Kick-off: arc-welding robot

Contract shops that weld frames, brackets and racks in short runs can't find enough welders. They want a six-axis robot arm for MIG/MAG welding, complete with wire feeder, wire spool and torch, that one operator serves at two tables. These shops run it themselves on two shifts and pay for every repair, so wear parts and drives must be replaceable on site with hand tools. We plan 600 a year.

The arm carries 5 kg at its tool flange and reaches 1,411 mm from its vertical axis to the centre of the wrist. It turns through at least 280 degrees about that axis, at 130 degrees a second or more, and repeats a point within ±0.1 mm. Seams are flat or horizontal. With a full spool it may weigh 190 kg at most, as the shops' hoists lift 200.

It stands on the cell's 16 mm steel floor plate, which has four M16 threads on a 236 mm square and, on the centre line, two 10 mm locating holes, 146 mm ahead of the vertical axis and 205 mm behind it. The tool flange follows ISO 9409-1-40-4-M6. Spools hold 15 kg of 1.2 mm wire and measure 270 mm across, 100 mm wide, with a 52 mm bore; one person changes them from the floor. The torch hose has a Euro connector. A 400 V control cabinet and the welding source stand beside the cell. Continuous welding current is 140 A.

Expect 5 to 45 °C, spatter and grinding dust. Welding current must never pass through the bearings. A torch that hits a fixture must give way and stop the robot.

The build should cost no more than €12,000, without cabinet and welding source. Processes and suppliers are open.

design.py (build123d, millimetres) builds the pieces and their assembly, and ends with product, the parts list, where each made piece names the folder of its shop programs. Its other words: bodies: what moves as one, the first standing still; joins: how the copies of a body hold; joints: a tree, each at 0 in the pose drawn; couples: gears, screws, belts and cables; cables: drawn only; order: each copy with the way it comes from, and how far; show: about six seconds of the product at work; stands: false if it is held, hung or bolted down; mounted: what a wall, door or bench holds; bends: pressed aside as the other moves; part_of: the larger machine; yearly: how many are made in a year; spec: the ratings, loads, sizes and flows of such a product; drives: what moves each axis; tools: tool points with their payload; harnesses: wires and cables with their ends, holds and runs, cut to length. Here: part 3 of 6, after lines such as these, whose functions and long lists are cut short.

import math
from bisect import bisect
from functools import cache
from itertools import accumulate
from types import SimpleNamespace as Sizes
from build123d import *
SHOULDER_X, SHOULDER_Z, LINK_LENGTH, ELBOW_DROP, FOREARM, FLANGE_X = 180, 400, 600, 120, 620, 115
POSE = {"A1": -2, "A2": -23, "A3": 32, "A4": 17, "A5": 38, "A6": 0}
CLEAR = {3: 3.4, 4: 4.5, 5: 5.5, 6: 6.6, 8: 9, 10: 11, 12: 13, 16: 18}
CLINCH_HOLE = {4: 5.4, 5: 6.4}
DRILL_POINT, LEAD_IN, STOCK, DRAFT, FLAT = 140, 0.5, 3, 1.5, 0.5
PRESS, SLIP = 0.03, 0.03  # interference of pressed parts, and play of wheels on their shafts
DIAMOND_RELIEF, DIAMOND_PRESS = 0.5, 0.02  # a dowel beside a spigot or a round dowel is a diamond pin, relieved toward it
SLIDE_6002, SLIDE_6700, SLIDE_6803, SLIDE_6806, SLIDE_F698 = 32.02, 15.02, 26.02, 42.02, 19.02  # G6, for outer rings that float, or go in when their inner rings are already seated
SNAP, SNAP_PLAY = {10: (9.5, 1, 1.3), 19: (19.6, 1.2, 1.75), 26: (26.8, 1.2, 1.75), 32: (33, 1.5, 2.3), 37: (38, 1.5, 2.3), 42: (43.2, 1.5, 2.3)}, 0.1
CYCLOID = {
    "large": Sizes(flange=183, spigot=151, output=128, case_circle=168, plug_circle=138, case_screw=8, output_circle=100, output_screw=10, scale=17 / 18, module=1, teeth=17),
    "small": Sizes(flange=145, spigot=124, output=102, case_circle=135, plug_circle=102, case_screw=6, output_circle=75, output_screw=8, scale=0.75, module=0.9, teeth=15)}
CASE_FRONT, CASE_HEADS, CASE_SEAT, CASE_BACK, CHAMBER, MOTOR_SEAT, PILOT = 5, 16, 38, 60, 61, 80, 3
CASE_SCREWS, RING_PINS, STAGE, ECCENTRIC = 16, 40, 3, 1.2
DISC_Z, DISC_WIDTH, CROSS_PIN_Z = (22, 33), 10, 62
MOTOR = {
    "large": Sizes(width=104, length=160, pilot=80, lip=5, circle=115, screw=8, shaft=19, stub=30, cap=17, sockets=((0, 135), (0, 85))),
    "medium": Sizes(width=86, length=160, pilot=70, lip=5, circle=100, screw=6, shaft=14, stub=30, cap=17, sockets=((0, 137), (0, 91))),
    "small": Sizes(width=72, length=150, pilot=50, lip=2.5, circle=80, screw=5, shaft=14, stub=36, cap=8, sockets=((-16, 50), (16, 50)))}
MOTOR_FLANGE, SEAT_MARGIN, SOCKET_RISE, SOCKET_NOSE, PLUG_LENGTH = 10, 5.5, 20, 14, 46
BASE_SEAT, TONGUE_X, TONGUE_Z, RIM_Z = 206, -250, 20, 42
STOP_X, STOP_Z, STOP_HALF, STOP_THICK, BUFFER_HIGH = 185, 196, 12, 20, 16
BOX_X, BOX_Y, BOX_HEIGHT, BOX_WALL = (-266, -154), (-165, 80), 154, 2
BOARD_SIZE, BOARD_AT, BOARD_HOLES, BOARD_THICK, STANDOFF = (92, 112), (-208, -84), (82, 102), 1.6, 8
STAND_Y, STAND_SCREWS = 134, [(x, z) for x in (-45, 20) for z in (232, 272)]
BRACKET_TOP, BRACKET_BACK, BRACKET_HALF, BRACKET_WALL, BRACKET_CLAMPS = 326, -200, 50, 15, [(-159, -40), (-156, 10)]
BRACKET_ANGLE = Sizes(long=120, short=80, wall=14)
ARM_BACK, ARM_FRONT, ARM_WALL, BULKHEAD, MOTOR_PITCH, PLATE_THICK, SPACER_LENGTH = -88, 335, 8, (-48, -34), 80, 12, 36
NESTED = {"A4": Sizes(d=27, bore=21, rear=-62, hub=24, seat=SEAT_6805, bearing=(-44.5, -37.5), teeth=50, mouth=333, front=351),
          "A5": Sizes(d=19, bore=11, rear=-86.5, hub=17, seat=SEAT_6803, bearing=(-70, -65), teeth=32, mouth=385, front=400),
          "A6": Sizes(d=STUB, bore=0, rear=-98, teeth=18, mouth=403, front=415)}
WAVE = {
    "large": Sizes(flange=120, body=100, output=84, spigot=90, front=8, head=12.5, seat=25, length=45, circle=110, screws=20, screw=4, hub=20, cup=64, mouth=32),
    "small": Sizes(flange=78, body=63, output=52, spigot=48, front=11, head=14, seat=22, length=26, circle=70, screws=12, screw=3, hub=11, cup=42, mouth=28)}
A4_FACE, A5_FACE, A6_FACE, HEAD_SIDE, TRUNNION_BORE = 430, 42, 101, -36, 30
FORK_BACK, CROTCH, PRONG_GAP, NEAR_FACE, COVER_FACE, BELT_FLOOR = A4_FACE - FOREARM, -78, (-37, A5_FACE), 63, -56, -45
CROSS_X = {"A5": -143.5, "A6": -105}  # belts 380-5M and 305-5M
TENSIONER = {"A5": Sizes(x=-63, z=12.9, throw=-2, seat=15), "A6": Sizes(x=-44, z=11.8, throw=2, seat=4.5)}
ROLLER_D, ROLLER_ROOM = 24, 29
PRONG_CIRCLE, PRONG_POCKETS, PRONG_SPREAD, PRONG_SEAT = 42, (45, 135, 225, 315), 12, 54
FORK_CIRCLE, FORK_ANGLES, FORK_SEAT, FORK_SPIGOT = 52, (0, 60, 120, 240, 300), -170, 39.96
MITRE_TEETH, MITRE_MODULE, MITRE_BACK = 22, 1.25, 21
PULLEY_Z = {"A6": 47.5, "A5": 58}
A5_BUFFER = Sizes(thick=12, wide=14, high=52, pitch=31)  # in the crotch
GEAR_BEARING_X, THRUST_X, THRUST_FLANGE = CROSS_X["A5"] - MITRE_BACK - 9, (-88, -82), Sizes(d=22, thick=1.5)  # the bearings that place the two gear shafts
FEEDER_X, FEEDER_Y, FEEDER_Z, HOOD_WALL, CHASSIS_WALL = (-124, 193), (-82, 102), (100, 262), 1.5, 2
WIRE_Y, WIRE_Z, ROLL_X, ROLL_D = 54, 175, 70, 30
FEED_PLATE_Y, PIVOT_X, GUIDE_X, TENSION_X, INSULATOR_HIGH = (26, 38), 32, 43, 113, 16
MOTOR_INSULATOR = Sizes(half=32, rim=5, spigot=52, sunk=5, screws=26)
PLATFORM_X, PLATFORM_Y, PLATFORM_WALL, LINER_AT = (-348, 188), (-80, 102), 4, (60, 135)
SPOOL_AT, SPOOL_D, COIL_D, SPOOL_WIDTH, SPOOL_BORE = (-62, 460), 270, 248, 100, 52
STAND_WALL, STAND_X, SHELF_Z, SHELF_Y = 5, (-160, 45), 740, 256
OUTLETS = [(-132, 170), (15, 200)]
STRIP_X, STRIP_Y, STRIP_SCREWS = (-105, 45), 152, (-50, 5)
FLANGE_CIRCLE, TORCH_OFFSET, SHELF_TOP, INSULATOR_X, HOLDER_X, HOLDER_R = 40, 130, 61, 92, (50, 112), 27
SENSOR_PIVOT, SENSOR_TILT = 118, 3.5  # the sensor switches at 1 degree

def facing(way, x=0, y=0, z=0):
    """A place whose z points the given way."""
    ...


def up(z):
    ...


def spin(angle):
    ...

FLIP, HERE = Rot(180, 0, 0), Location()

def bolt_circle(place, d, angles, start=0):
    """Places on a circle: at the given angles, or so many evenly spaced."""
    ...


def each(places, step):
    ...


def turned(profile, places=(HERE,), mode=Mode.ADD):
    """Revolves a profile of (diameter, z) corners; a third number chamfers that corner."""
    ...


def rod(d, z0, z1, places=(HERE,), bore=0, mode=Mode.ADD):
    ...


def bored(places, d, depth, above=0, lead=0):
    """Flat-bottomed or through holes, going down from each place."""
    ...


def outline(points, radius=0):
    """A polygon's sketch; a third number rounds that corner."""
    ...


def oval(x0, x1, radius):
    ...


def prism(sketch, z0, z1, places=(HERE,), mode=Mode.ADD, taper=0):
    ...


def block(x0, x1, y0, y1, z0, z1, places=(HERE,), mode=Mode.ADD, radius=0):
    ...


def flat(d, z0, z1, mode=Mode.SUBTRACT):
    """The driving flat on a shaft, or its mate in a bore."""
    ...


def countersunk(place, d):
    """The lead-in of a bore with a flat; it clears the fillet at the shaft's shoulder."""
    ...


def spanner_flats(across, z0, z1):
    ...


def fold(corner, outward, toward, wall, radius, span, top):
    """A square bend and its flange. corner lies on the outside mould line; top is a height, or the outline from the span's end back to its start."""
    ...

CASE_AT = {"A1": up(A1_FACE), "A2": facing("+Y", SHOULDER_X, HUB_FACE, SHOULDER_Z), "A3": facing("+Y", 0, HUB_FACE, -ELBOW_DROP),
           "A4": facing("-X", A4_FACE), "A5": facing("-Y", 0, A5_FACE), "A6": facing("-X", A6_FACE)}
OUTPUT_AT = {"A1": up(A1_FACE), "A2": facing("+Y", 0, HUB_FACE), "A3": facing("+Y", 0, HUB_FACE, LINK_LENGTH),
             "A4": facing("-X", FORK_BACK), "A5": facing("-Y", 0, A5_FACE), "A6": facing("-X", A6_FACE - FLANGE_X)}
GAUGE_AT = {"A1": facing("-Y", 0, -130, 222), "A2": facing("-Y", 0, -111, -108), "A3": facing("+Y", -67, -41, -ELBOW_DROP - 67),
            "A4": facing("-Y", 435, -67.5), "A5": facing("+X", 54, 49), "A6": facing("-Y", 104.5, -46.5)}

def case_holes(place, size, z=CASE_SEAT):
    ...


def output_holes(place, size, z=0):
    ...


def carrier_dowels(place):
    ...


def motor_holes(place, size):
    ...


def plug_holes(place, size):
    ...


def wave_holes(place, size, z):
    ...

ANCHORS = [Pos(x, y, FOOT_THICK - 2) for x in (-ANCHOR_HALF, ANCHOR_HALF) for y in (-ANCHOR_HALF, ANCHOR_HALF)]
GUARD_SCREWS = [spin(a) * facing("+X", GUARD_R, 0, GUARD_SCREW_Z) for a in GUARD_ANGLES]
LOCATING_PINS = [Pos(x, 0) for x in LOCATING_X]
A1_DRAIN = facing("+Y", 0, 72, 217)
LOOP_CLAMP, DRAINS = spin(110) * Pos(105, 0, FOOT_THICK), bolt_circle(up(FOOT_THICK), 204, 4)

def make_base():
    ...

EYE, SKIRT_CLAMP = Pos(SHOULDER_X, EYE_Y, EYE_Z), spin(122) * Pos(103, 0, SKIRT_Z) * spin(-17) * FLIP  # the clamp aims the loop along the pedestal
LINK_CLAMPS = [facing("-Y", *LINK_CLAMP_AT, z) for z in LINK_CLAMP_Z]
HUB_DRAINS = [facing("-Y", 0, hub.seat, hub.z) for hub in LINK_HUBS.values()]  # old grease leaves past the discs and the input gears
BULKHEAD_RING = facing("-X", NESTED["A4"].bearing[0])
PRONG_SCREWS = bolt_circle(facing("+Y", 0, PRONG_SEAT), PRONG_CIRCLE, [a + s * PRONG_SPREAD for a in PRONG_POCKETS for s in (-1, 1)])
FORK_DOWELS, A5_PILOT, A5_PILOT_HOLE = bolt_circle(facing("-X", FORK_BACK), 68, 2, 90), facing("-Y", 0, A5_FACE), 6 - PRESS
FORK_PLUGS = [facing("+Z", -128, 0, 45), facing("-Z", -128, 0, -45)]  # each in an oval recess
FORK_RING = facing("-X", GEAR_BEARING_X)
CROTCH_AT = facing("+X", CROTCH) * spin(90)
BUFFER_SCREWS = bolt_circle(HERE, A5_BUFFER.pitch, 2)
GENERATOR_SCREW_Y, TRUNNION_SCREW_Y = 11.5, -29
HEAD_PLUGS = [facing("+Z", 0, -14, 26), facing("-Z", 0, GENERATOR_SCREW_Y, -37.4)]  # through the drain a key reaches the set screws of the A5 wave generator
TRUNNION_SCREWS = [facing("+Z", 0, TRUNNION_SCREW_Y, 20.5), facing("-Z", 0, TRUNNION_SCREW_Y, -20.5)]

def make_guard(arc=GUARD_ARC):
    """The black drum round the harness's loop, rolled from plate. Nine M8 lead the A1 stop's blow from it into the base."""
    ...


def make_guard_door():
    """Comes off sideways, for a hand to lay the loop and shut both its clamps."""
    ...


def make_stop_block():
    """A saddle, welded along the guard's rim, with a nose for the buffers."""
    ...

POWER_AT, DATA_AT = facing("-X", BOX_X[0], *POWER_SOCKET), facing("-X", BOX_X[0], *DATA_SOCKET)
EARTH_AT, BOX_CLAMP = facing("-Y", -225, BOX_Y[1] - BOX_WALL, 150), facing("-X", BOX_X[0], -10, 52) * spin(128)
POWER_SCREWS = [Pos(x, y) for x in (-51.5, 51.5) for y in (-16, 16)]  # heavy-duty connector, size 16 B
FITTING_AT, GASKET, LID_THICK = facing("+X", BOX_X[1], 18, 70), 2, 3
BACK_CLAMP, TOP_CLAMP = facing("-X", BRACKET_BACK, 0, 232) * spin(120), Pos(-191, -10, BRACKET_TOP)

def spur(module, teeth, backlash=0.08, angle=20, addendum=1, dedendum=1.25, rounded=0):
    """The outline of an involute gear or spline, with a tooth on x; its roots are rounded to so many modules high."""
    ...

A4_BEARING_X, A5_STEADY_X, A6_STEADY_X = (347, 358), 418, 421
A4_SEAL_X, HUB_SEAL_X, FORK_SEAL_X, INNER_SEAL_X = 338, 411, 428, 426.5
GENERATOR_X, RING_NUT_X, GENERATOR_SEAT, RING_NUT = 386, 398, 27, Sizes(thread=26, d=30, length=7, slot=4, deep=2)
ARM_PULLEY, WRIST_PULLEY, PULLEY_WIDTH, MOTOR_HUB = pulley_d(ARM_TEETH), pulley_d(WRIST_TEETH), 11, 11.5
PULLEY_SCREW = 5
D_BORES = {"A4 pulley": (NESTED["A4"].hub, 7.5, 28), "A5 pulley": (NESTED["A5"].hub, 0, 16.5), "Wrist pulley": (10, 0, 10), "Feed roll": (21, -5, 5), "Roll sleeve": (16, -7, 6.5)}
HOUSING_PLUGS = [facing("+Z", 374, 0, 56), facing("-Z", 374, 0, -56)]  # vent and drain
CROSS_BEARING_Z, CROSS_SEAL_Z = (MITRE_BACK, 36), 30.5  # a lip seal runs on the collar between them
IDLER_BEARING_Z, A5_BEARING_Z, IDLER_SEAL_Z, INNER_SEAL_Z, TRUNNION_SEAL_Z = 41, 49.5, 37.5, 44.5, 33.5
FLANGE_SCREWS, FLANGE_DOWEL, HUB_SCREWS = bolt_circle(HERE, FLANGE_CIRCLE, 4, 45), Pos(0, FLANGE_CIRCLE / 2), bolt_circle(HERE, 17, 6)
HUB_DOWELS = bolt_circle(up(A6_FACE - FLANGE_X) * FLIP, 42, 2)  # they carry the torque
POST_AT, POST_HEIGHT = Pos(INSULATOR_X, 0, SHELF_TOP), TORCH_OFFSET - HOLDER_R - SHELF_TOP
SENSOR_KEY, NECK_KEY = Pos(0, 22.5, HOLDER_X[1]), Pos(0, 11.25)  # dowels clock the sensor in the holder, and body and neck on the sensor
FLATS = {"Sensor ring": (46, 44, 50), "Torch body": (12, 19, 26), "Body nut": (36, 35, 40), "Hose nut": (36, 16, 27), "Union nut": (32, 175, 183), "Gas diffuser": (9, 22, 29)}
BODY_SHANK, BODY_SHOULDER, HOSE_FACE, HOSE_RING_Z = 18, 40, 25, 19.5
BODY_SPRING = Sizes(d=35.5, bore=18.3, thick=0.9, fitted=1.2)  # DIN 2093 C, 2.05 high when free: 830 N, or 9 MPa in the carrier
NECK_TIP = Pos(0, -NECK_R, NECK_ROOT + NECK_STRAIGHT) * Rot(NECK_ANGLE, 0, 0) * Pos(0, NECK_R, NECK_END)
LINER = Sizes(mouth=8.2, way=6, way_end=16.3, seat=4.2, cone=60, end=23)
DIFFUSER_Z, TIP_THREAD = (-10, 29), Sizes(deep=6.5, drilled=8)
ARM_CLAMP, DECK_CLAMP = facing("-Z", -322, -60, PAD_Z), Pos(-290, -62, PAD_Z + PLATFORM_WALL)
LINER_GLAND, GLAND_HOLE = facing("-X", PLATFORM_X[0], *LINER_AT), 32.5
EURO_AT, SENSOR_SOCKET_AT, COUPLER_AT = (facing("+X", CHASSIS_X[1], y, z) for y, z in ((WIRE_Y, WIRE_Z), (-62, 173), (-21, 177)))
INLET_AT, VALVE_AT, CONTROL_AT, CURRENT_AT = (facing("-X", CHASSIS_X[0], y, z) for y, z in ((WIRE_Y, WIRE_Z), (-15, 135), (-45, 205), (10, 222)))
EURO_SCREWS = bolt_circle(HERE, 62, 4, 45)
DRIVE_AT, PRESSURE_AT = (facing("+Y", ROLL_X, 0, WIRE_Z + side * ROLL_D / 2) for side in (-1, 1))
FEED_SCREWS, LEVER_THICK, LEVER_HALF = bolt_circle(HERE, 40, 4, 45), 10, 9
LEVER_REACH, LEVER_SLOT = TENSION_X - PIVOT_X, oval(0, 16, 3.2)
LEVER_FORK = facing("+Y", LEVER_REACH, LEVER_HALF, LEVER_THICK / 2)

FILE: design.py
def make_pressure_lever():
    """The tension screw swings out of its forked end, keeping its setting, and the lever flips over."""
    end = LEVER_REACH + 10
    with BuildPart() as lever:
        prism(outline([(-9, -LEVER_HALF, 8), (end, -LEVER_HALF, 2), (end, LEVER_HALF, 7), (-9, LEVER_HALF, 8)]), 0, LEVER_THICK)
        bored([up(LEVER_THICK)], 10, LEVER_THICK)
        bored([Pos(ROLL_X - PIVOT_X, 0, LEVER_THICK)], 8, LEVER_THICK)
        prism(LEVER_SLOT, 0, -2 * LEVER_HALF, [LEVER_FORK], Mode.SUBTRACT)
    return lever.part


def make_tension_post():
    """Turns in the feed plate, behind which a clip keeps it."""
    d = 8 - 2 * SLIP
    with BuildPart() as post:
        turned([(0, -14.5), (d, -14.5, 0.4), (d, -12.9), (6, -12.9), (6, -12.1), (d, -12.1), (d, 0), (14, 0, 0.3), (14, 10, 0.5), (0, 10)])
        bored([facing("+Y", 0, 7, LEVER_THICK / 2)], 4, 14)
    return post.part


def make_guide_post():
    reach = WIRE_Y - FEED_PLATE_Y[1]
    with BuildPart() as post:
        turned([(0, -10), (6 + PRESS, -10, 0.5), (6 + PRESS, 0), (10, 0, 0.3), (10, reach + 6, 0.5), (0, reach + 6)])
        bored([facing("+X", 5, 0, reach)], 5.1, 10)
    return post.part


GUIDE_TUBE = (5, 2, FEEDER_X[0] - 12, ROLL_X - 11)  # diameter, bore, from, to


def make_guide_tube():
    """Leads the wire from the inlet to 11 before the nip."""
    d, bore, start, stop = GUIDE_TUBE
    with BuildPart() as tube:
        rod(d, start, stop, bore=bore)
    return tube.part


ROLL_SCREW_Z, ROLL_GROOVE = -11, [(ROLL_D, -0.7), (ROLL_D - 2.2, -0.4), (ROLL_D - 2.2, 0.4), (ROLL_D, 0.7)]


def make_feed_roll():
    """Its 30 degree V wedges 1.2 mm wire: 230 N on the pressure roll give 130 N of pull."""
    bore, z0, z1 = D_BORES["Feed roll"]
    with BuildPart() as roll:
        turned([(bore, z0), (ROLL_D, z0, 0.5), *ROLL_GROOVE, (ROLL_D, z1, 0.5), (bore, z1)])
        flat(bore, z0, z1, Mode.ADD)
        countersunk(up(z0) * FLIP, bore)
    return roll.part


def make_roll_sleeve():
    """Parts the live roll from its hub and the motor's shaft, by 5 of surface at the least."""
    (bore, z0, z1), (seat, shoulder, _) = D_BORES["Roll sleeve"], D_BORES["Feed roll"]
    with BuildPart() as sleeve:
        turned([(bore, z0), (28, z0), (28, shoulder), (seat - 2 * SLIP, shoulder), (seat - 2 * SLIP, z1, 0.3), (bore, z1)])
        flat(bore, z0, z1, Mode.ADD)
        countersunk(up(z0) * FLIP, bore)
        flat(seat - 2 * SLIP, shoulder, z1)
    return sleeve.part


def make_roll_hub():
    seat, shoulder, _ = D_BORES["Roll sleeve"]
    with BuildPart() as hub:
        turned([(10, -15, 0.3), (21, -15, 0.5), (21, shoulder), (seat - SLIP, shoulder), (seat - SLIP, 4, 0.3), (10, 4, 0.3)])
        flat(seat - SLIP, shoulder, 4)
        bored([facing("+X", 11, 0, ROLL_SCREW_Z)], 4, 8)
    return hub.part


def make_inlet_guide():
    with BuildPart() as guide:
        turned([(5.1, -12), (16, -12, 1), (16, -3), (13.6, -3), (13.6, 0), (22, 0, 0.5), (22, 5, 0.5), (14, 5), (14, 20, 1), (1.8, 20, 2), (1.8, 12), (5.1, 12)])
    return guide.part


# wire, outside diameter, active coils, free length, fitted length
SPRINGS = {"tension": (1.6, 10, 6, 22, 16), "drag": (3, 27, 3, 32, 22), "gauge": (0.4, 6, 5, 16, 11)}


def make_spring(kind):
    wire, outer, _, _, fitted = SPRINGS[kind]
    with BuildPart() as spring:
        rod(outer, 0, fitted, bore=outer - 2 * wire)
    return spring.part


AXLE_AT = facing("+Y", SPOOL_AT[0], STAND_Y + STAND_WALL, SPOOL_AT[1])
SPOOL_SEAT, HUB_END, BRAKE_SEAT, JOURNAL_END, AXLE_END, DRIVE_HOLE = 11, 97, 54, 70, 98, 7.95
AXLE_FLATS = (17, BRAKE_SEAT, JOURNAL_END)  # across, from, to
DRAG_WASHER, KEYED_WASHER = Sizes(d=33, bore=20.4, thick=2), Sizes(thick=1.5, play=0.3)
DRAG_SPRING_Z = BRAKE_SEAT + DRAG_WASHER.thick + KEYED_WASHER.thick
DRIVE_PIN = Pos(44.5, 0, SPOOL_SEAT)  # ISO 544: bore 50.5 to 53, up to 103 wide, driving hole 10 at radius 44.5
STRIP_HOLES = [Pos(x, STRIP_Y, SHELF_Z) for x in STRIP_SCREWS]


def make_spool_stand():
    (x0, x1), t, lip = STAND_X, STAND_WALL, 80
    depth, bend = SHELF_Y - STAND_Y, 2 * t
    with BuildPart() as stand:
        prism(outline([(x0, SHELF_Z - bend), (x0, 215, 40), (x1, 215, 8), (x1, SHELF_Z - bend)]), -STAND_Y - t, -STAND_Y, [facing("-Y")])
        fold((0, STAND_Y, SHELF_Z), (0, 0, 1), (0, 1, 0), t, t, (-x1, -x0), [(-x0, depth, 30), (bend - lip, depth), (bend - lip, bend + 3), (-x1, bend + 3)])
        fold((lip, 0, SHELF_Z), (1, 0, 0), (0, 0, -1), t, t, (STAND_Y + bend + 3, SHELF_Y), 28)
        bored([facing("+Y", x, STAND_Y + t, z) for x, z in STAND_SCREWS], CLEAR[10], t)
        bored([AXLE_AT], CLEAR[12], t)
        bored([Pos(x, y, SHELF_Z) for x, y in OUTLETS], GLAND_HOLE, t)
        bored(STRIP_HOLES, 5, t)
    return stand.part


def make_shelf_strip():
    with BuildPart() as strip:
        block(*STRIP_X, -8, 8, 0, STAND_WALL, radius=2)
        bored([Pos(x, 0, STAND_WALL) for x in STRIP_SCREWS], CLEAR[5], STAND_WALL)
    return strip.part


def make_spool_axle():
    """The lock nut on its end sets the drag spring: 200 N give 1.9 N m."""
    with BuildPart() as axle:
        turned([(0, -20), (12, -20, 1.2), (12, -4), (9.4, -4), (9.4, 0), (36, 0, 0.5), (36, 4, 0.5), (19.9, 4), (19.9, JOURNAL_END, 1), (7.7, JOURNAL_END), (7.7, 73), (10, 73), (10, AXLE_END, 1), (0, AXLE_END)])
        spanner_flats(*AXLE_FLATS)
    return axle.part


def make_spool_hub():
    with BuildPart() as hub:
        turned([(20, 6, 0.5), (38, 6), (38, 3), (104, 3, 1), (104, SPOOL_SEAT, 0.5), (50, SPOOL_SEAT), (50, HUB_END, 1), (42, HUB_END), (42, 64), (42.4, 64), (42.4, 59),
                (34, 59), (34, BRAKE_SEAT), (20, BRAKE_SEAT, 0.5)])
        bored([DRIVE_PIN], DRIVE_HOLE, SPOOL_SEAT)
    return hub.part

def make_spring_cup():
    """Its rim stands 1.5 off the keyed washer, so the hub can't be pulled along the axle."""
    with BuildPart() as cup:
        turned([(27.6, -20.5), (31, -20.5, 0.3), (31, 2.5, 0.5), (10.5, 2.5), (10.5, 0), (27.6, 0)])
    return cup.part


def make_hub_nut():
    """Screws into the hub: 28 deep on this spool, 15 on one that is 103 wide at its bore."""
    with BuildPart() as nut:
        turned([(32, -32), (42, -32, 1.4), (42, -4), (39, -4), (39, 0), (70, 0, 1), (70, 14, 2), (32, 14, 1)])
    return nut.part


def make_drag_washer():
    with BuildPart() as washer:
        rod(DRAG_WASHER.d, 0, DRAG_WASHER.thick, bore=DRAG_WASHER.bore)
    return washer.part


def make_keyed_washer():
    """Slides on the axle's flats and takes the outer drag washer's torque, so that spring, cup and lock nut stand still."""
    with BuildSketch(mode=Mode.PRIVATE) as hole:
        Circle(DRAG_WASHER.bore / 2)
        Rectangle(AXLE_FLATS[0] + KEYED_WASHER.play, DRAG_WASHER.d, mode=Mode.INTERSECT)
    with BuildPart() as washer:
        with BuildSketch():
            Circle(DRAG_WASHER.d / 2)
            add(hole.sketch, mode=Mode.SUBTRACT)
        extrude(amount=KEYED_WASHER.thick)
    return washer.part


# ---------------------------------------------------------------- bought units

def make_cycloid_case(size):
    c = CYCLOID[size]
    k, spigot = c.scale, c.spigot - 0.04
    with BuildPart() as case:
        turned([(150 * k, CASE_FRONT), (spigot, CASE_FRONT), (spigot, 8), (c.flange, 8, 2), (c.flange, CASE_SEAT, 1), (spigot, CASE_SEAT), (spigot, 46), (spigot - 3.2, 46),
                (spigot - 3.2, 48.6), (spigot, 48.6), (spigot, CASE_BACK, 1), (150 * k, CASE_BACK), (150 * k, 44), (132 * k, 44), (132 * k, 21), (150 * k, 21)])
        rod(5 * k, 21.8, 43.2, bolt_circle(HERE, 132 * k, RING_PINS))
        bored(case_holes(HERE, size, CASE_HEADS), CLEAR[c.case_screw], 30)
        prism(oval(0, 10, 0.75 * c.case_screw + 0.8), 0, 12, case_holes(HERE, size, CASE_HEADS), Mode.SUBTRACT)  # scallops, open at the rim
    return case.part


def crank_places(size):
    return [Pos(side * 36 * CYCLOID[size].scale, 0) for side in (1, -1)]


def pillar_places(size):
    return bolt_circle(HERE, 88 * CYCLOID[size].scale, (67, 113, 247, 293))


def make_cycloid_carrier(size):
    c = CYCLOID[size]
    k, d = c.scale, c.output - 0.04
    with BuildPart() as carrier:
        turned([(33 * k, 0), (d, 0, 0.5), (d, 21.5), (33 * k, 21.5)])
        rod(20 * k, 21, 44, pillar_places(size))
        turned([(33 * k, 43.5), (d, 43.5), (d, 55), (d + 5, 55), (d + 5, CASE_BACK), (33 * k, CASE_BACK)])
        rod(200, 20.8, 44.2, bore=124 * k, mode=Mode.SUBTRACT)
        rod(58 * k, 0, 12, crank_places(size), mode=Mode.SUBTRACT)
        rod(22 * k, 0, CASE_BACK, crank_places(size), mode=Mode.SUBTRACT)
        bored(output_holes(HERE, size), c.output_screw, 18)
        if size == "large":
            bored(carrier_dowels(FLIP), 10, 13)
    return carrier.part


def make_cycloid_crank(size):
    c = CYCLOID[size]
    k, teeth = c.scale, STAGE * c.teeth
    with BuildPart() as crank:
        rod(22 * k - 0.04, 3, CASE_BACK - 1)
        for z, side in zip(DISC_Z, (1, -1)):
            rod(28 * k - 0.04, z - 0.4, z + DISC_WIDTH + 0.4, [Pos(side * ECCENTRIC * k, 0)])
        prism(spur(c.module, teeth), 3, 11, [spin(180 + 180 / teeth)])
    return crank.part


def make_cycloid_disc(size):
    k, n, points = CYCLOID[size].scale, RING_PINS, []
    for i in range(6 * (n - 1)):
        t = 360 * i / (6 * (n - 1))
        slow, fast = Vector(66 * k, 0).rotate(Axis.Z, t), Vector(ECCENTRIC * k, 0).rotate(Axis.Z, n * t)
        points.append(slow - fast - (slow - fast * n).normalized() * (2.5 * k + 0.12))
    with BuildPart() as disc:
        with BuildSketch():
            with BuildLine():
                Spline(*points, periodic=True)
            make_face()
            Circle(18 * k, mode=Mode.SUBTRACT)
            with Locations(*crank_places(size)):
                Circle(14 * k, mode=Mode.SUBTRACT)
            with Locations(*pillar_places(size)):
                Circle(11.6 * k, mode=Mode.SUBTRACT)
        extrude(amount=DISC_WIDTH)
    return disc.part


def make_ring(outer, bore, z0, z1):
    with BuildPart() as ring:
        rod(outer, z0, z1, bore=bore)
    return ring.part


def make_o_ring(bore, cord):
    with BuildPart() as ring:
        Torus((bore + cord) / 2, cord / 2)
    return ring.part


def make_lip_seal(shaft, bore, width):
    """The open side and the lip, which grips its shaft, face the grease at z = 0; the jacket is oversize."""
    s = (bore - shaft) / 2
    return make_turned([(shaft + 0.4 * s, width), (bore + 2 * PRESS, width), (bore + 2 * PRESS, 0, 0.3), (bore - 0.6 * s, 0), (bore - 0.6 * s, 0.7 * width), (shaft + 0.8 * s, 0.7 * width),
                        (shaft + 0.6 * s, 0.1 * width), (shaft + 0.2 * s, 0.1 * width), (shaft - 0.3, 0.3 * width)])


def roller_race(w, mode=Mode.ADD, play=0):
    z, half = (PILOT + w.hub) / 2, 2.5 + play
    turned([(w.output - 2 * half, z), (w.output, z - half), (w.output + 2 * half, z), (w.output, z + half)], mode=mode)


def make_wave_case(size):
    w = WAVE[size]
    with BuildPart() as case:
        turned([(w.output + 0.1, PILOT), (w.body, PILOT, 1), (w.body, w.front), (w.flange, w.front, 1), (w.flange, w.seat, 0.5), (w.spigot - 0.04, w.seat),
                (w.spigot - 0.04, w.length, 0.5), (w.mouth, w.length), (w.mouth, w.length - 0.8), (w.cup + 0.1, w.length - 0.8), (w.cup + 0.1, w.length - 10),
                (w.cup + 2, w.length - 10), (w.cup + 2, w.hub + 0.5), (w.output + 0.1, w.hub + 0.5)])
        roller_race(w, Mode.SUBTRACT)
        bored(wave_holes(HERE, size, w.head), CLEAR[w.screw], 20)
        prism(oval(0, 6, 0.75 * w.screw + 0.9), 0, 6, wave_holes(HERE, size, w.head), Mode.SUBTRACT)
    return case.part


WAVE_THREADS = {"large": [(5, 12, bolt_circle(FLIP, FORK_CIRCLE, FORK_ANGLES))],
                "small": [(4, 9, [FLIP * facing("+Y", 0, PRONG_SEAT).inverse() * p for p in PRONG_SCREWS]), (4, 9, [FLIP * p for p in HUB_SCREWS])]}


def make_wave_output(size, bore):
    """Output hub with the flexible cup."""
    w = WAVE[size]
    with BuildPart() as output:
        rod(w.output, 0, w.hub, bore=bore)
        rod(w.cup, w.hub, w.length - 1, bore=w.cup - 1.2)
        roller_race(w, Mode.SUBTRACT, 0.03)
        if size == "large":
            bored([FLIP], 40, PILOT + 0.5, lead=LEAD_IN)
            bored([up(PILOT + 0.5) * FLIP], SLIDE_6002, 10, lead=LEAD_IN)
            bored([FLIP], 32, A4_FACE - HUB_SEAL_X)
            bored([OUTPUT_AT["A4"].inverse() * p * FLIP for p in FORK_DOWELS], 6, 9)
        else:
            bored(each(HUB_DOWELS, up(A6_FACE - FLANGE_X)), 5, 6.5)
        for thread, depth, places in WAVE_THREADS[size]:
            bored(places, thread, depth)
    return output.part


def make_wave_rollers(size):
    with BuildPart() as rollers:
        roller_race(WAVE[size])
    return rollers.part


def wave_plug(size, hub, z0, z1):
    """A wave generator's plug with its thin bearing, and its hub."""
    w = WAVE[size]
    rod(w.cup - 1.26, w.length - 9, w.length - 1)
    rod(hub, z0, z1)


def make_a4_generator():
    front, back = A4_FACE - RING_NUT_X, A4_FACE - GENERATOR_X
    with BuildPart() as generator:
        wave_plug("large", 35, front, back)
        bored([up(back)], GENERATOR_SEAT, back, lead=0.3)
        flat(GENERATOR_SEAT, front, back - 0.3, Mode.ADD)
    return generator.part


GENERATOR_SCREWS = [spin(a) * facing("+X", 9 - FLAT, 0, A5_FACE - GENERATOR_SCREW_Y) for a in (0, 90)]


def make_a5_generator():
    back = 35
    with BuildPart() as generator:
        wave_plug("small", 17, 17, back)
        bored([up(back)], 8, back, lead=1)
        bored(GENERATOR_SCREWS, 4, 6, 1)
    return generator.part


GENERATOR_NOSE = 14


def make_a6_generator():
    back, depth = WAVE["small"].length - 1, 8
    with BuildPart() as generator:
        wave_plug("small", 18, GENERATOR_NOSE, back)
        bored([up(back)], 10, depth, lead=0.3)
        bored([up(back)], CLEAR[4], back)
        flat(10, back - depth, back - 0.3, Mode.ADD)
    return generator.part


MOTOR_SEAM = 110


def motor_body(m, z0, z1):
    """The square frame, its corners relieved for the screws."""
    half, relief = m.width / 2, m.circle / 2 / math.sqrt(2) - 0.85 * m.screw - 1.2
    block(-half, half, -half, half, z0, z1)
    prism(outline([(relief, relief, m.screw), (half + 9, relief), (half + 9, half + 9), (relief, half + 9)]), z0, z1, bolt_circle(HERE, 0, 4), Mode.SUBTRACT)


def make_motor_housing(size):
    m = MOTOR[size]
    half = m.width / 2
    with BuildPart() as housing:
        motor_body(m, MOTOR_FLANGE, MOTOR_SEAM)
        block(-half, half, -half, half, 0, MOTOR_FLANGE, radius=10)
        rod(m.pilot - 0.04, -m.lip, 0, bore=m.pilot - 12)
        turned([(0, -3), (m.shaft + 0.5, -3), (m.shaft + 0.5, 3), (2 * m.shaft + 4, 3), (2 * m.shaft + 4, 13), (0.8 * m.width, 13), (0.8 * m.width, MOTOR_SEAM), (0, MOTOR_SEAM)], mode=Mode.SUBTRACT)
        bored(motor_holes(up(MOTOR_FLANGE), size), CLEAR[m.screw], MOTOR_FLANGE)
    return housing.part


def make_motor_cap(size):
    m = MOTOR[size]
    with BuildPart() as cap:
        motor_body(m, MOTOR_SEAM, m.length)
        chamfer(cap.edges().group_by(Axis.Z)[-1], 2.5)
        turned([(0, m.length), (0.6 * m.width, m.length), (0.55 * m.width, m.length + 3), (32, m.length + 3), (30, m.length + m.cap, 2), (0, m.length + m.cap)])
        screws = bolt_circle(up(m.length), 0.77 * m.width, 4, 45)
        rod(8, -4, 0, screws, 7, Mode.SUBTRACT)
        bored(screws, 3, 2.5)
        turned([(0, MOTOR_SEAM), (2 * m.shaft + 4, MOTOR_SEAM), (2 * m.shaft + 4, 122), (m.shaft + 8, 122), (m.shaft + 8, 126), (52, 126), (52, m.length - 4), (0, m.length - 4)], mode=Mode.SUBTRACT)
    return cap.part


def make_motor_stator(size):
    width = MOTOR[size].width
    with BuildPart() as stator:
        rod(0.8 * width, 26, 76, bore=0.46 * width)
        block(0.2 * width, 0.33 * width, -1.5, 1.5, 26, 76, bolt_circle(HERE, 0, 12), Mode.SUBTRACT)
        rod(0.72 * width, 17, 85, bore=0.52 * width)  # windings
    return stator.part


def make_motor_rotor(size):
    m = MOTOR[size]
    d, core = m.shaft, 0.44 * m.width
    with BuildPart() as rotor:
        turned([(0, -m.stub), (d, -m.stub, 0.5), (d, 13.05), (d + 4, 13.05), (d + 4, 26), (core, 26), (core, 76), (d + 4, 76), (d + 4, 88), (0.6 * m.width, 88),
                (0.6 * m.width, 91), (d + 4, 91), (d + 4, 111.95), (d, 111.95), (d, 143), (0, 143)])
        if size == "small":
            flat(d, -m.stub, -4)
        else:
            bored([facing("+Y", 0, 20, CROSS_PIN_Z - MOTOR_SEAT)], 5, 40)  # ordered with a cross hole and a shaft seal
    return rotor.part


PLUG_AT = facing("+X", SOCKET_NOSE, 0, SOCKET_RISE)


def make_motor_socket():
    """Angled M17 socket."""
    with BuildPart() as socket:
        turned([(0, 0), (25, 0), (25, 4), (22, 5), (21, SOCKET_RISE + 11, 4), (0, SOCKET_RISE + 11)])
        rod(17, -SOCKET_NOSE, 8, [PLUG_AT])
    return socket.part


def make_turned(profile):
    with BuildPart() as part:
        turned(profile)
    return part.part


def make_mitre_gear(bore):
    """The apex lies at the origin, a tooth on x."""
    m, r = MITRE_MODULE, MITRE_MODULE * MITRE_TEETH / 2

    def on_back_cone(rise, across=0, share=1):
        return Vector(r + rise / math.sqrt(2), across, r - rise / math.sqrt(2)) * share

    tip, root, toe = on_back_cone(m), on_back_cone(-1.6 * m), 0.75
    gap = [(-1.25, 0.48), (-0.6, 0.63), (0, 0.84), (0.55, 1.13), (1.15, 1.53)]  # height and half width, in modules
    with BuildPart() as cutter:
        loft([Face(Wire.make_polygon([on_back_cone(h * m, side * w * m, share) for side in (1, -1) for h, w in gap[::side]])) for share in (0.65, 1.1)], ruled=True)
    with BuildPart() as gear:
        turned([(bore, root.Z * toe), (2 * root.X * toe, root.Z * toe), (2 * tip.X * toe, tip.Z * toe), (2 * tip.X, tip.Z), (2 * root.X, root.Z), (21, root.Z),
                (21, MITRE_BACK - 1), (17.8, MITRE_BACK - 1), (17.8, MITRE_BACK), (bore, MITRE_BACK)])
        add([p * cutter.part for p in bolt_circle(HERE, 0, MITRE_TEETH, 180 / MITRE_TEETH)], mode=Mode.SUBTRACT)
        flat(bore, 12, MITRE_BACK, Mode.ADD)
    return gear.part


def make_belt(centres, d, width):  # teeth left off
    with BuildPart() as belt:
        prism(oval(0, centres, d / 2 + 1.6), 0, width)
        prism(oval(0, centres, d / 2 + 0.02), 0, width, mode=Mode.SUBTRACT)
    return belt.part


def make_wrist_belt(axis):  # teeth left off
    t, back, inner = TENSIONER[axis], WRIST_PULLEY / 2 + 1.6, WRIST_PULLEY / 2 + 0.02
    roller, rear, front, reach = Vector(t.x + t.throw, t.z), Vector(CROSS_X[axis], 0), Vector(0, 0), back + ROLLER_D / 2
    a, b = ((roller - p).normalized().rotate(Axis.Z, side * math.degrees(math.acos(reach / (roller - p).length))) for p, side in ((rear, 1), (front, -1)))
    with BuildPart() as belt:
        with BuildSketch():
            for r, mode in ((back, Mode.ADD), (inner, Mode.SUBTRACT)):
                with BuildLine():
                    Line(rear - (0, r), front - (0, r))
                    for p, n, out in ((rear, a, -r), (front, b, r)):
                        ThreePointArc(p - (0, r), p + (out, 0), p + n * r)
                        Line(p + n * r, roller - n * (reach - r))
                    ThreePointArc(*[roller - n * (reach - r) for n in (a, Vector(0, 1), b)])
                make_face(mode=mode)
        extrude(amount=7.5)
    return belt.part


def make_a5_buffer():
    """The head's cone meets one end or the other."""
    b = A5_BUFFER
    with BuildPart() as buffer:
        block(-b.high / 2, b.high / 2, -b.wide / 2, b.wide / 2, 0, b.thick, radius=2)
        bored(each(BUFFER_SCREWS, up(b.thick)), CLEAR[4], b.thick)
        bored(each(BUFFER_SCREWS, up(b.thick)), 7.5, b.thick - 6)
    return buffer.part


def make_sensor_housing():
    with BuildPart() as housing:
        turned([(31, 44), (36, 44), (36, 50), (35.96, 50), (35.96, 112), (53, 112), (53, 117, 1), (38, 117), (38, 125.5), (31, 125.5)])
        with Locations(up(SENSOR_PIVOT)):
            Sphere(17, mode=Mode.SUBTRACT)
        bored([SENSOR_KEY * FLIP], 3, 4.2)
    return housing.part


def make_sensor_carrier():
    """The sensor's moving half, of insulating stuff; its springs, switch and three-point seat are left off."""
    with BuildPart() as carrier:
        with Locations(up(SENSOR_PIVOT)):
            Sphere(16.97)
        rod(40, SENSOR_PIVOT - 5, SENSOR_PIVOT + 5, bore=20, mode=Mode.INTERSECT)
        rear, bore = BODY_SHOULDER + BODY_SPRING.fitted + 1, BODY_SHANK + 0.05
        turned([(bore, rear), (21, rear), (21, 130), (30, 136), (30, 146), (bore, 146, 0.3)])
        prism(oval(-4, 0, 1.5), 141, 146, [NECK_KEY * spin(90)], Mode.SUBTRACT)
    return carrier.part


def make_hose_end():
    """Its stem seats on the body nut alone, 0.3 clear of the body's tail; a screwed collar grips its boot."""
    across, tail, _ = FLATS["Torch body"]
    with BuildPart() as hose:
        turned([(8, -14), (33, -14), (34, 3), (38, 3, 0.5), (38, 15, 0.5), (22, 15), (22, HOSE_FACE, 0.3), (13.7, HOSE_FACE), (13.7, tail - 0.3), (12.4, tail - 0.3), (12.4, tail - 1.6), (8, tail - 1.6)])
        block(across / 2 + SLIP, 7.5, -4, 4, tail - 0.3, HOSE_FACE, bolt_circle(HERE, 0, 2))
        add(up(HOSE_RING_Z) * make_o_ring(20, 2), mode=Mode.SUBTRACT)
        turned([(0, -1), (6, -1), (6, 2, 0.6), (2.5, 2), (2.5, 0.5), (0, 0.5)], [spin(a) * facing("+X", 19, 0, 9) for a in (45, 135, 225, 315)])
    return hose.part


def make_hose_ring():
    """DIN 7993 A 22."""
    with BuildPart() as ring:
        with BuildSketch(Plane.XZ):
            with Locations((11, 0)):
                Circle(1)
        revolve(axis=Axis.Z, revolution_arc=345)
    return ring.part


FITTING_MOUTH = Pos(24, 0, 4) * Rot(0, 45, 0) * Pos(-24, 0)


def make_conduit_fitting():
    """A 45 degree elbow, whose seal closes on a boot that is moulded round the twelve cables."""
    with BuildPart() as fitting:
        with BuildSketch(Plane.XY.offset(4)):
            Circle(20)
            Circle(16, mode=Mode.SUBTRACT)
        revolve(axis=Axis((24, 0, 4), (0, 1, 0)), revolution_arc=45)
        turned([(32, -10), (40, -10, 1), (40, 0), (47, 0), (47, 4), (32, 4)])
        turned([(32, 0), (42, 0), (42, 18, 1), (SLEEVE_D, 18), (SLEEVE_D, 6)], [FITTING_MOUTH])
    return fitting.part


def make_eye_bolt():
    """DIN 580 M12."""
    with BuildPart() as eye:
        turned([(0, -20.5), (12, -20.5, 1), (12, 0), (30, 0), (28, 4), (12, 9), (0, 9)])
        with Locations(facing("+X", z=27.2)):
            Torus(21, 6)
    return eye.part


CLAMP_RISE, TWIN_PITCH, WIRE_CONDUIT_D, CONDUIT_D, SLEEVE_D, BRANCH_D = 28, 35, 34.5, 30, 26, 16


def make_conduit_clamp(d, eyes=1):
    places = [facing("+Y", -TWIN_PITCH * k, 0, CLAMP_RISE) for k in range(eyes)]
    with BuildPart() as clamp:
        turned([(0, -11), (8, -11, 0.6), (8, 0), (20, 0), (20, CLAMP_RISE - d / 2 + 1), (0, CLAMP_RISE - d / 2 + 1)])
        rod(d + 10, -11, 11, places)
        rod(d, -11, 11, places, mode=Mode.SUBTRACT)
    return clamp.part


def make_power_socket():
    with BuildPart() as socket:
        block(-56.5, 56.5, -21.5, 21.5, 0, 4, radius=4)
        block(-46, 46, -20, 20, 4, 28, radius=5)
        block(-39, 39, -17, 17, -14, 0, radius=3)
        block(-42, 42, -17, 17, 16, 28, mode=Mode.SUBTRACT, radius=3)
        bored(each(POWER_SCREWS, up(4)), CLEAR[4], 4)
    return socket.part


def make_euro_socket():
    with BuildPart() as socket:
        block(-28, 28, -28, 28, 0, 4, radius=6)
        turned([(2, -104), (5, -104), (5, -42), (24, -42), (24, 2), (33, 2), (33, 18), (2, 18)])
        rod(2, 0, 4, mode=Mode.SUBTRACT)
        bored(each(EURO_SCREWS, up(4)), CLEAR[4], 4)
    return socket.part


def make_gas_valve():
    with BuildPart() as valve:
        block(-14, 14, -14, 14, -42, -CHASSIS_WALL, radius=3)
        rod(26, 14, 44, [facing("-Y", z=-24)])
        rod(16, -CHASSIS_WALL, 14, bore=6)
    return valve.part


def make_feed_motor():
    """z = 0 is the gearbox's face."""
    with BuildPart() as motor:
        turned([(10.04, 2), (27.96, 2), (27.96, 0), (52, 0, 1), (52, -34), (48, -34), (48, -80, 1), (36, -80), (36, -94, 2), (0, -94), (0, -20), (10.04, -20)])
        bored(FEED_SCREWS, 4, 10)
    return motor.part


def make_feed_shaft():
    with BuildPart() as shaft:
        rod(10, -20, 37)
        flat(10, 17, 37)
    return shaft.part


def make_hood_knob():
    with BuildPart() as knob:
        turned([(0, -8), (5, -8, 0.5), (5, 0), (27, 0), (26, 4), (14, 7), (0, 7)])
        block(-11, 11, -2.5, 2.5, 3, 17, radius=2)
    return knob.part


def make_spool():
    w = SPOOL_WIDTH
    with BuildPart() as spool:
        turned([(SPOOL_BORE, 0), (SPOOL_D, 0, 1), (SPOOL_D, 5), (152, 5), (152, w - 5), (SPOOL_D, w - 5), (SPOOL_D, w, 1), (SPOOL_D - 8, w), (SPOOL_D - 8, w - 1.5), (150, w - 1.5),
                (150, w), (144, w), (144, w - 34), (66, w - 34), (66, w - 12), (SPOOL_BORE, w - 12)])
        rod(144, 0, w - 38, bore=66, mode=Mode.SUBTRACT)
        block(74, SPOOL_D / 2 - 3, -0.8, 0.8, w - 2, w - 0.3, bolt_circle(HERE, 0, 24))
        block(32, 73, -1.5, 1.5, w - 35, w - 18, bolt_circle(HERE, 0, 6))
        block(32, 52, -8, 8, 0, 20)
        bored([DRIVE_PIN * up(20 - SPOOL_SEAT)], 10, 20)
    return spool.part


# Round bought parts, as (diameter, z) profiles
PROFILES = {
    "buffer": [(0, -10), (6, -10, 0.5), (6, 0), (20, 0), (20, BUFFER_HIGH, 2), (0, BUFFER_HIGH)],
    "grease plug": [(0, -8), (8, -8, 0.5), (8, 0), (13, 0), (13, 3, 0.5), (0, 3)],
    "motor plug": [(17, 0), (21, 0, 1), (21, 16), (19, 17), (19, 34), (17, 35), (17, PLUG_LENGTH, 2), (0, PLUG_LENGTH), (0, 8), (17, 8)],
    "gland": [(14, -13), (32, -13, 1), (32, 0), (46, 0), (46, 4), (40, 5), (40, 26, 1), (WIRE_CONDUIT_D, 26), (WIRE_CONDUIT_D, 4), (14, 4)],
    "large socket": [(0, -14), (25, -14, 1), (25, 0), (32, 0), (32, 4), (23, 4), (23, 22, 1), (18, 22), (18, 8), (0, 8)],
    "control socket": [(0, -14), (25, -14, 1), (25, 0), (32, 0), (32, 4), (23, 4), (23, 22, 1), (20, 22), (20, 8), (16, 8), (16, 20), (0, 20)],
    "small socket": [(0, -12), (16, -12, 1), (16, 0), (24, 0), (24, 3), (19, 3), (19, 9, 1), (12, 9), (12, 6), (0, 6)],
    "coupler": [(6, -12), (16, -12, 1), (16, 0), (20, 0), (20, 6), (13, 6), (13, 12), (17, 12), (17, 28, 1), (11, 28), (11, 36), (6, 36)],
    "standoff": [(0, -8), (6, -8, 0.5), (6, 0), (22, 0), (22, INSULATOR_HIGH), (6, INSULATOR_HIGH), (6, 6), (0, 6)],
    "shoulder screw": [(0, -9), (8, -9, 0.5), (8, 0), (9.97, 0), (9.97, 10.05), (16, 10.05), (16, 14, 0.5), (0, 14)],
    "torch plug": [(33, 6), (50, 6, 2), (50, 34, 2), (46, 34), (44, 120), (35, 160), (8, 160), (8, 18), (33, 18)],
    "current plug": [(0, 8), (17.9, 8), (17.9, 22), (28, 22, 1), (28, 48), (17, 70), (0, 70)],
    "knurled nut": [(4, 0), (8, 0), (8, 5.2), (16, 5.2), (16, 9.2, 0.4), (4, 9.2)],
    "nozzle bush": [(14, -6), (21, -6, 0.5), (21, 0), (18.05, 0), (18.05, 12, 0.3), (14, 12)],
    "bellows": [(38, 117), (48, 117), (50, 122), (42, 126), (48, 131), (38, 135), (42, 140), (36, 146), (30, 146), (30, 143), (34, 141), (34, 133), (38, 127)],
    "contact tip": [(1.4, LINER.end, 0.8), (6, LINER.end), (6, DIFFUSER_Z[1]), (8, DIFFUSER_Z[1]), (8, 44), (5, 51), (1.4, 51)]}


# ---------------------------------------------------------------- standard parts

def hex_socket(z, across, depth):
    with BuildSketch(mode=Mode.PRIVATE) as key:
        RegularPolygon(across / 2, 6, major_radius=False)
    prism(key.sketch, z - depth, z, mode=Mode.SUBTRACT)


@cache
def make_cap_screw(size, length):
    head, key = {3: (5.5, 2.5), 4: (7, 3), 5: (8.5, 4), 6: (10, 5), 8: (13, 6), 10: (16, 8)}[size]
    with BuildPart() as screw:
        turned([(0, -length), (size, -length, min(0.12 * size, 0.6)), (size, 0), (head, 0), (head, size, 0.08 * size), (0, size)])
        hex_socket(size, key, 0.55 * size)
    return screw.part


@cache
def make_button_screw(size, length):
    head, key, high = *{3: (5.7, 2), 4: (7.6, 2.5), 5: (9.5, 3), 6: (10.5, 4), 8: (14, 5)}[size], 0.55 * size
    with BuildPart() as screw:
        turned([(0, -length), (size, -length, 0.1 * size), (size, 0), (head, 0), (head, 0.15 * high), (0.85 * head, 0.55 * high), (0.5 * head, high), (0, high)])
        hex_socket(high, key, 0.6 * high)
    return screw.part


def make_set_screw(size, length):
    with BuildPart() as screw:
        turned([(0, -length), (size, -length, 0.12 * size), (size, 0), (0, 0)])
        hex_socket(0, size / 2, 2.3)
    return screw.part


def make_dowel(d, length):
    return make_turned([(0, 0), (d, 0, 0.1 * d), (d, length, 0.1 * d), (0, length)])


def make_diamond_pin(d, length, head):
    """Pressed in by its shank. Its head, at z = 0, bears on two lands along y, and gives 0.06 each way along x."""
    land, tip, shank = d / 8, d / 2 - DIAMOND_RELIEF, d + DIAMOND_PRESS
    with BuildPart() as pin:
        turned([(0, 0), (d - SLIP, 0, 0.1 * d), (d - SLIP, head), (shank, head), (shank, length, 0.1 * d), (0, length)])
        prism(outline([(land, d / 2), (tip, 0), (land, -d / 2), (d, -d / 2), (d, d / 2)]), 0, head, bolt_circle(HERE, 0, 2), Mode.SUBTRACT)
    return pin.part


def make_clip():
    """DIN 6799, size 6."""
    with BuildPart() as clip:
        rod(12, 0, 0.7, bore=6)
        block(0, 7, -2.6, 2.6, 0, 0.7, mode=Mode.SUBTRACT)
    return clip.part


def make_snap_ring(d):
    groove, thick, wide = SNAP[d]
    bore, outside = (groove - 2 * wide, groove) if groove > d else (groove, groove + 2 * wide)
    with BuildPart() as ring:
        rod(outside, 0, thick, bore=bore)
        block(0, d, -0.1 * d, 0.1 * d, 0, thick, mode=Mode.SUBTRACT)
    return ring.part


def make_brake_nut():
    with BuildPart() as nut:
        add(make_hexagon(16, 8.4, 10))
        turned([(10, 8.4), (15, 8.4), (15, 11.4, 1), (10, 11.4)])
    return nut.part


def make_clinch_nut(size):  # the knurl and undercut into which the sheet flows are left off
    shank = CLINCH_HOLE[size] + PRESS
    with BuildPart() as nut:
        turned([(size, -6), (2 * size, -6, 0.5), (2 * size, -2), (shank, -2), (shank, -0.1), (size, -0.1)])
    return nut.part


def make_hexagon(across, high, size, shank=0):
    """A nut, or with a shank a bolt."""
    with BuildPart() as part:
        with BuildSketch():
            RegularPolygon(across / 2, 6, major_radius=False)
        extrude(amount=high)
        if shank:
            rod(size, -shank, 0)
        else:
            bored([up(high)], size, high)
    return part.part


# bore, outside, width; all are shut on both sides and greased for life
BEARINGS = {"6002": (15, 32, 9), "6200": (10, 30, 9), "6700": (10, 15, 4), "6800": (10, 19, 5), "6802": (15, 24, 5), "6803": (17, 26, 5), "6804": (20, 32, 7),
            "6805": (25, 37, 7), "6806": (30, 42, 7), "6901": (12, 24, 6), "F698": (8, 19, 6), "MR128": (8, 12, 3.5)}
# Lip seals shut every way from the wrist's gear chambers to the belts: shaft, bore, width
LIP_SEALS = {"Shaft seal": (30, 40, 7), "Hub seal": (24, 32, 4), "Fork seal": (25, 35, 7), "Cross shaft seal": (20, 32, 5), "Idler seal": (17, 23, 3), "Inner seal": (10, 14, 3)}


@cache
def make_bearing_ring(number, inner):
    """The balls are drawn as one ridge of the outer ring."""
    bore, outside, width = BEARINGS[number]
    back, race, z, ball = bore if inner else outside, bore + 0.32 * (outside - bore) + 0.06 * (not inner), width / 2, (outside - bore) / 16
    with BuildPart() as ring:
        turned([(back, 0), (race, 0), (race, z - ball), (race - 2 * ball, z), (race, z + ball), (race, width), (back, width)])
        if number == "F698" and not inner:
            rod(THRUST_FLANGE.d, width - THRUST_FLANGE.thick, width, bore=outside)
    return ring.part


# ---------------------------------------------------------------- the pose

FLOOR_PLATE = 16  # the welding cell's steel plate, which takes the anchor bolts
BASE = up(FLOOR_PLATE) * spin(-90)
COLUMN = BASE * spin(POSE["A1"])
LINK = COLUMN * Pos(SHOULDER_X, 0, SHOULDER_Z) * Rot(0, POSE["A2"], 0)
ARM = LINK * up(LINK_LENGTH) * Rot(0, POSE["A3"], 0) * up(ELBOW_DROP)
FORK = ARM * Pos(FOREARM, 0, 0) * Rot(POSE["A4"], 0, 0)
HEAD = FORK * Rot(0, POSE["A5"], 0)
TOOL = HEAD * Pos(FLANGE_X, 0, 0) * Rot(POSE["A6"], 0, 0)

CASE = {a: link * CASE_AT[a] for a, link in zip(POSE, (COLUMN, COLUMN, ARM, ARM, HEAD, HEAD))}
OUTPUT = {a: link * OUTPUT_AT[a] for a, link in zip(POSE, (BASE, LINK, LINK, FORK, FORK, TOOL))}
GAUGES = {a: link * GAUGE_AT[a] for a, link in zip(POSE, (COLUMN, LINK, ARM, ARM, HEAD, HEAD))}
MAIN = {"A1": "large", "A2": "large", "A3": "small"}
SENSE = {"A1": -1, "A2": 1, "A3": -1}  # of the carrier in its case, as the axis turns forward
CRANK_TURN = {a: -RING_PINS * SENSE[a] * POSE[a] for a in MAIN}
CRANKS = {a: [OUTPUT[a] * p * spin(CRANK_TURN[a]) for p in crank_places(size)] for a, size in MAIN.items()}
DISCS = {a: [OUTPUT[a] * spin(half + CRANK_TURN[a]) * Pos(ECCENTRIC * CYCLOID[size].scale, 0, z) * spin(-CRANK_TURN[a]) for z, half in zip(DISC_Z, (0, 180))] for a, size in MAIN.items()}
PINIONS = {a: OUTPUT[a] * spin(-STAGE * CRANK_TURN[a]) for a in MAIN}

SHAFTS, PLATE = ARM * facing("+X"), ARM * facing("-X", ARM_BACK)
INNER = SHAFTS * spin(POSE["A4"])  # the A5 and A6 shafts
MOTOR_Y, MOTOR_PULLEY_X, TUBE_PULLEY_X = {"A4": MOTOR_PITCH, "A5": -MOTOR_PITCH}, {"A4": -83, "A5": -97}, {"A4": -72.5, "A5": -86.5}
MOTOR_SIZE = dict(zip(POSE, ("large", "large", "medium", "small", "small", "small")))
MOTORS = {**{a: CASE[a] * up(MOTOR_SEAT) * spin(180 if a == "A1" else 90) for a in MAIN},
          **{a: PLATE * Pos(y, 0, PLATE_THICK) * spin(90) for a, y in MOTOR_Y.items()},
          "A6": PLATE * up(PLATE_THICK + SPACER_LENGTH) * spin(90)}
ROTORS = {**{a: PINIONS[a] * up(MOTOR_SEAT) for a in MAIN}, **{a: MOTORS[a] * spin(-90) for a in MOTOR_Y}, "A6": MOTORS["A6"] * spin(-90 - POSE["A4"])}
SOCKET_TURN = dict(zip(POSE, ((180, 180), (0, 20), (0, 0), (90, 90), (90, 90), (90, 90))))
SOCKETS = {a: [MOTORS[a] * facing("+X", MOTOR[size].width / 2, *at) * spin(turn) for at, turn in zip(MOTOR[size].sockets, SOCKET_TURN[a])] for a, size in MOTOR_SIZE.items()}
PLUGS = {a: each(places, PLUG_AT) for a, places in SOCKETS.items()}  # resolver, power
MOTOR_PULLEYS = [SHAFTS * Pos(y, 0, MOTOR_PULLEY_X[a]) for a, y in MOTOR_Y.items()]
LARGE, MEDIUM, SMALL, TILTING, BRIDGED = ("A1", "A2"), ("A3",), ("A4", "A5", "A6"), ("A5", "A6"), ("A4", "A6")

# The wrist's shafts, each from the apex of its mitre gear
IN_LINE = {a: FORK * facing("-X", x) for a, x in CROSS_X.items()}
CROSS = {a: FORK * facing("-Y", x) * spin(90) for a, x in CROSS_X.items()}
SIDE, IDLER, A6_INPUT = FORK * facing("-Y"), HEAD * facing("-Y"), HEAD * facing("+X") * spin(90)
ECCENTRICS = {a: SIDE * Pos(t.x + t.throw, t.z, -BELT_FLOOR) for a, t in TENSIONER.items()}
BEARING_AT = {"6002": [IN_LINE["A5"] * up(MITRE_BACK), *[CROSS[a] * up(z) for a in TILTING for z in CROSS_BEARING_Z], *[A6_INPUT * up(z) for z in (24, 66)]],
              "6700": [SHAFTS * up(A6_STEADY_X)], "6800": [SIDE * up(A5_BEARING_Z)], "6802": [IDLER * up(MITRE_BACK)],
              "6803": [SHAFTS * up(NESTED["A5"].bearing[0]), IDLER * up(IDLER_BEARING_Z)], "6804": [SHAFTS * up(A5_STEADY_X)], "6805": [SHAFTS * up(NESTED["A4"].bearing[0])],
              "6806": [SIDE * up(38), *[SHAFTS * up(x) for x in A4_BEARING_X]], "F698": [FORK * facing("+X", THRUST_X[0])], "MR128": [IDLER * up(10)],
              "6901": [ECCENTRICS[a] * up(t.seat) for a, t in TENSIONER.items()],
              "6200": [ARM * PRESSURE_AT * up(FEED_PLATE_Y[1] + LEVER_THICK + 1)]}
A5_INPUT = IDLER * spin(-90)
A5_GENERATOR = A5_INPUT * up(-A5_FACE)
LIP_SEAL_AT = {"Shaft seal": [SHAFTS * up(A4_SEAL_X + 7) * FLIP], "Hub seal": [SHAFTS * up(HUB_SEAL_X)], "Fork seal": [SHAFTS * up(FORK_SEAL_X + 7) * FLIP],
               "Cross shaft seal": [CROSS[a] * up(CROSS_SEAL_Z) for a in TILTING], "Idler seal": [IDLER * up(IDLER_SEAL_Z)],
               "Inner seal": [SHAFTS * up(INNER_SEAL_X + 3) * FLIP, IDLER * up(INNER_SEAL_Z)]}

SNAP_AT = {10: BEARING_AT["6800"][0] * FLIP, 19: BEARING_AT["6800"][0] * up(5), 26: BEARING_AT["6803"][0] * FLIP, 32: FORK * FORK_RING, 37: ARM * BULKHEAD_RING, 42: BEARING_AT["6806"][2] * up(7)}
THRUST_END, CAP = FORK * facing("+X", THRUST_X[1]), FORK * CROTCH_AT
WRIST_PULLEYS = [*[CROSS[a] * up(PULLEY_Z[a] + 10) * FLIP for a in TILTING], A5_INPUT * up(PULLEY_Z["A5"])]
SET_SCREWS = [*[place * facing("+X", d / 2 - FLAT + 6, 0, z) for place, d, z in (*[(p, 14, PULLEY_SCREW) for p in MOTOR_PULLEYS], (ARM * DRIVE_AT, 10, WIRE_Y + ROLL_SCREW_Z))],
              *[HEAD * p for p in TRUNNION_SCREWS]]
# Every gear chamber is filled with semi-fluid grease, NLGI 00
GREASE_PLUGS = [*[p for a, size in MAIN.items() for p in plug_holes(CASE[a], size)],
                *[link * p for link, places in ((BASE, [A1_DRAIN]), (LINK, HUB_DRAINS), (ARM, HOUSING_PLUGS), (FORK, FORK_PLUGS), (HEAD, HEAD_PLUGS)) for p in places]]

FLANGE, TORCH = TOOL * facing("+X"), TOOL * facing("+X", z=TORCH_OFFSET)
TIP, POST, SPOOL, BOARD = TORCH * NECK_TIP, TOOL * POST_AT, COLUMN * AXLE_AT, BASE * Pos(*BOARD_AT, TONGUE_Z + STANDOFF)
FEED, TENSION = ARM * DRIVE_AT * up(FEED_PLATE_Y[0]), ARM * Pos(TENSION_X, FEED_PLATE_Y[1] + LEVER_THICK / 2, WIRE_Z + ROLL_D / 2 + LEVER_HALF)
FEED_MOTOR_AT, ROLL = FEED * up(-MOTOR_INSULATOR.rim), ARM * DRIVE_AT * up(WIRE_Y)
LOOP_CLAMPS = [BASE * LOOP_CLAMP, COLUMN * SKIRT_CLAMP]
CLAMPS = [COLUMN * Pos(*BRACKET_CLAMPS[0], BRACKET_TOP - BRACKET_ANGLE.wall) * spin(6) * FLIP, ARM * ARM_CLAMP]
TWIN_CLAMPS = [LINK * p for p in LINK_CLAMPS]
BRANCH_CLAMP = COLUMN * Pos(*BRACKET_CLAMPS[1], BRACKET_TOP)
SUPPLY_CLAMPS = [BASE * BOX_CLAMP, COLUMN * BACK_CLAMP, COLUMN * TOP_CLAMP, ARM * DECK_CLAMP]
CLAMP_NUTS = [p * FLIP * up(t) for p, t in ((ARM * ARM_CLAMP, PLATFORM_WALL), (ARM * DECK_CLAMP, PLATFORM_WALL), (BASE * BOX_CLAMP, BOX_WALL))]
FITTING = BASE * FITTING_AT
GLANDS = [*[COLUMN * Pos(x, y, SHELF_Z) for x, y in OUTLETS], ARM * LINER_GLAND]
GLAND_NUTS = [p * FLIP * up(t) for p, t in zip(GLANDS, (STAND_WALL, STAND_WALL, PLATFORM_WALL))]
LARGE_NUTS = [BASE * DATA_AT * FLIP * up(BOX_WALL), *[ARM * p * FLIP * up(CHASSIS_WALL) for p in (CURRENT_AT, CONTROL_AT)]]
SMALL_NUTS = [*[ARM * p * FLIP * up(CHASSIS_WALL) for p in (SENSOR_SOCKET_AT, COUPLER_AT, INLET_AT)], ARM * VALVE_AT]


def copies(piece, places, frame=HERE):
    return [frame * p * piece for p in places]


def dowels(d, length, places, frame=HERE):
    """Each has its middle at its place."""
    return copies(make_dowel(d, length), each(places, up(-length / 2)), frame)


def diamond_pins(d, length, places, frame=HERE):
    """Each has its shank above its place and its head below, relieved along the place's x."""
    return copies(make_diamond_pin(d, length, length / 2), each(places, up(-length / 2)), frame)


def of(places, axes, *steps):
    """The places of some axes, each moved by every step given."""
    return [places[a] * s for a in axes for s in steps or [HERE]]


def lip_seals(name):
    return copies(make_lip_seal(*LIP_SEALS[name]), LIP_SEAL_AT[name])


def motor_inside(size):
    """Ball bearing, brake and resolver of a servo motor."""
    m = MOTOR[size]
    return Sizes(bearing=make_ring(2 * m.shaft + 4, m.shaft + 0.04, 0, 10), brake=make_ring(0.8 * m.width, m.shaft + 8, 91.2, 108), resolver=make_ring(52, m.shaft + 1, 126, 142))


if __name__ == "__main__":
    inside = {size: motor_inside(size) for size in MOTOR}
    main_bearing = {size: make_ring(150 * c.scale, c.output, 0, 11) for size, c in CYCLOID.items()}
    lip_seal = {size: make_ring(150 * c.scale, c.output, CASE_FRONT, 9.5) for size, c in CYCLOID.items()}
    o_ring = {size: make_o_ring(c.spigot - 3.2, 2) for size, c in CYCLOID.items()}
    round_part = {name: make_turned(profile) for name, profile in PROFILES.items()}
    assembly = Compound(children=[
        BASE * make_base(),  # Base-1
        *copies(make_ring(30, 17, 0, 3), ANCHORS, BASE),  # Anchor washer
        *copies(make_hexagon(24, 10, 16, 35), each(ANCHORS, up(3)), BASE),  # Anchor bolt
        BASE * make_guard(),  # Guard-1
        BASE * make_guard_door(),  # Guard door-1
        *copies(make_button_screw(8, 20), GUARD_SCREWS, BASE),  # Guard screw
        *dowels(10, 30, LOCATING_PINS, BASE),  # Locating pin
        BASE * up(STOP_Z) * make_stop_block(),  # Stop block-1
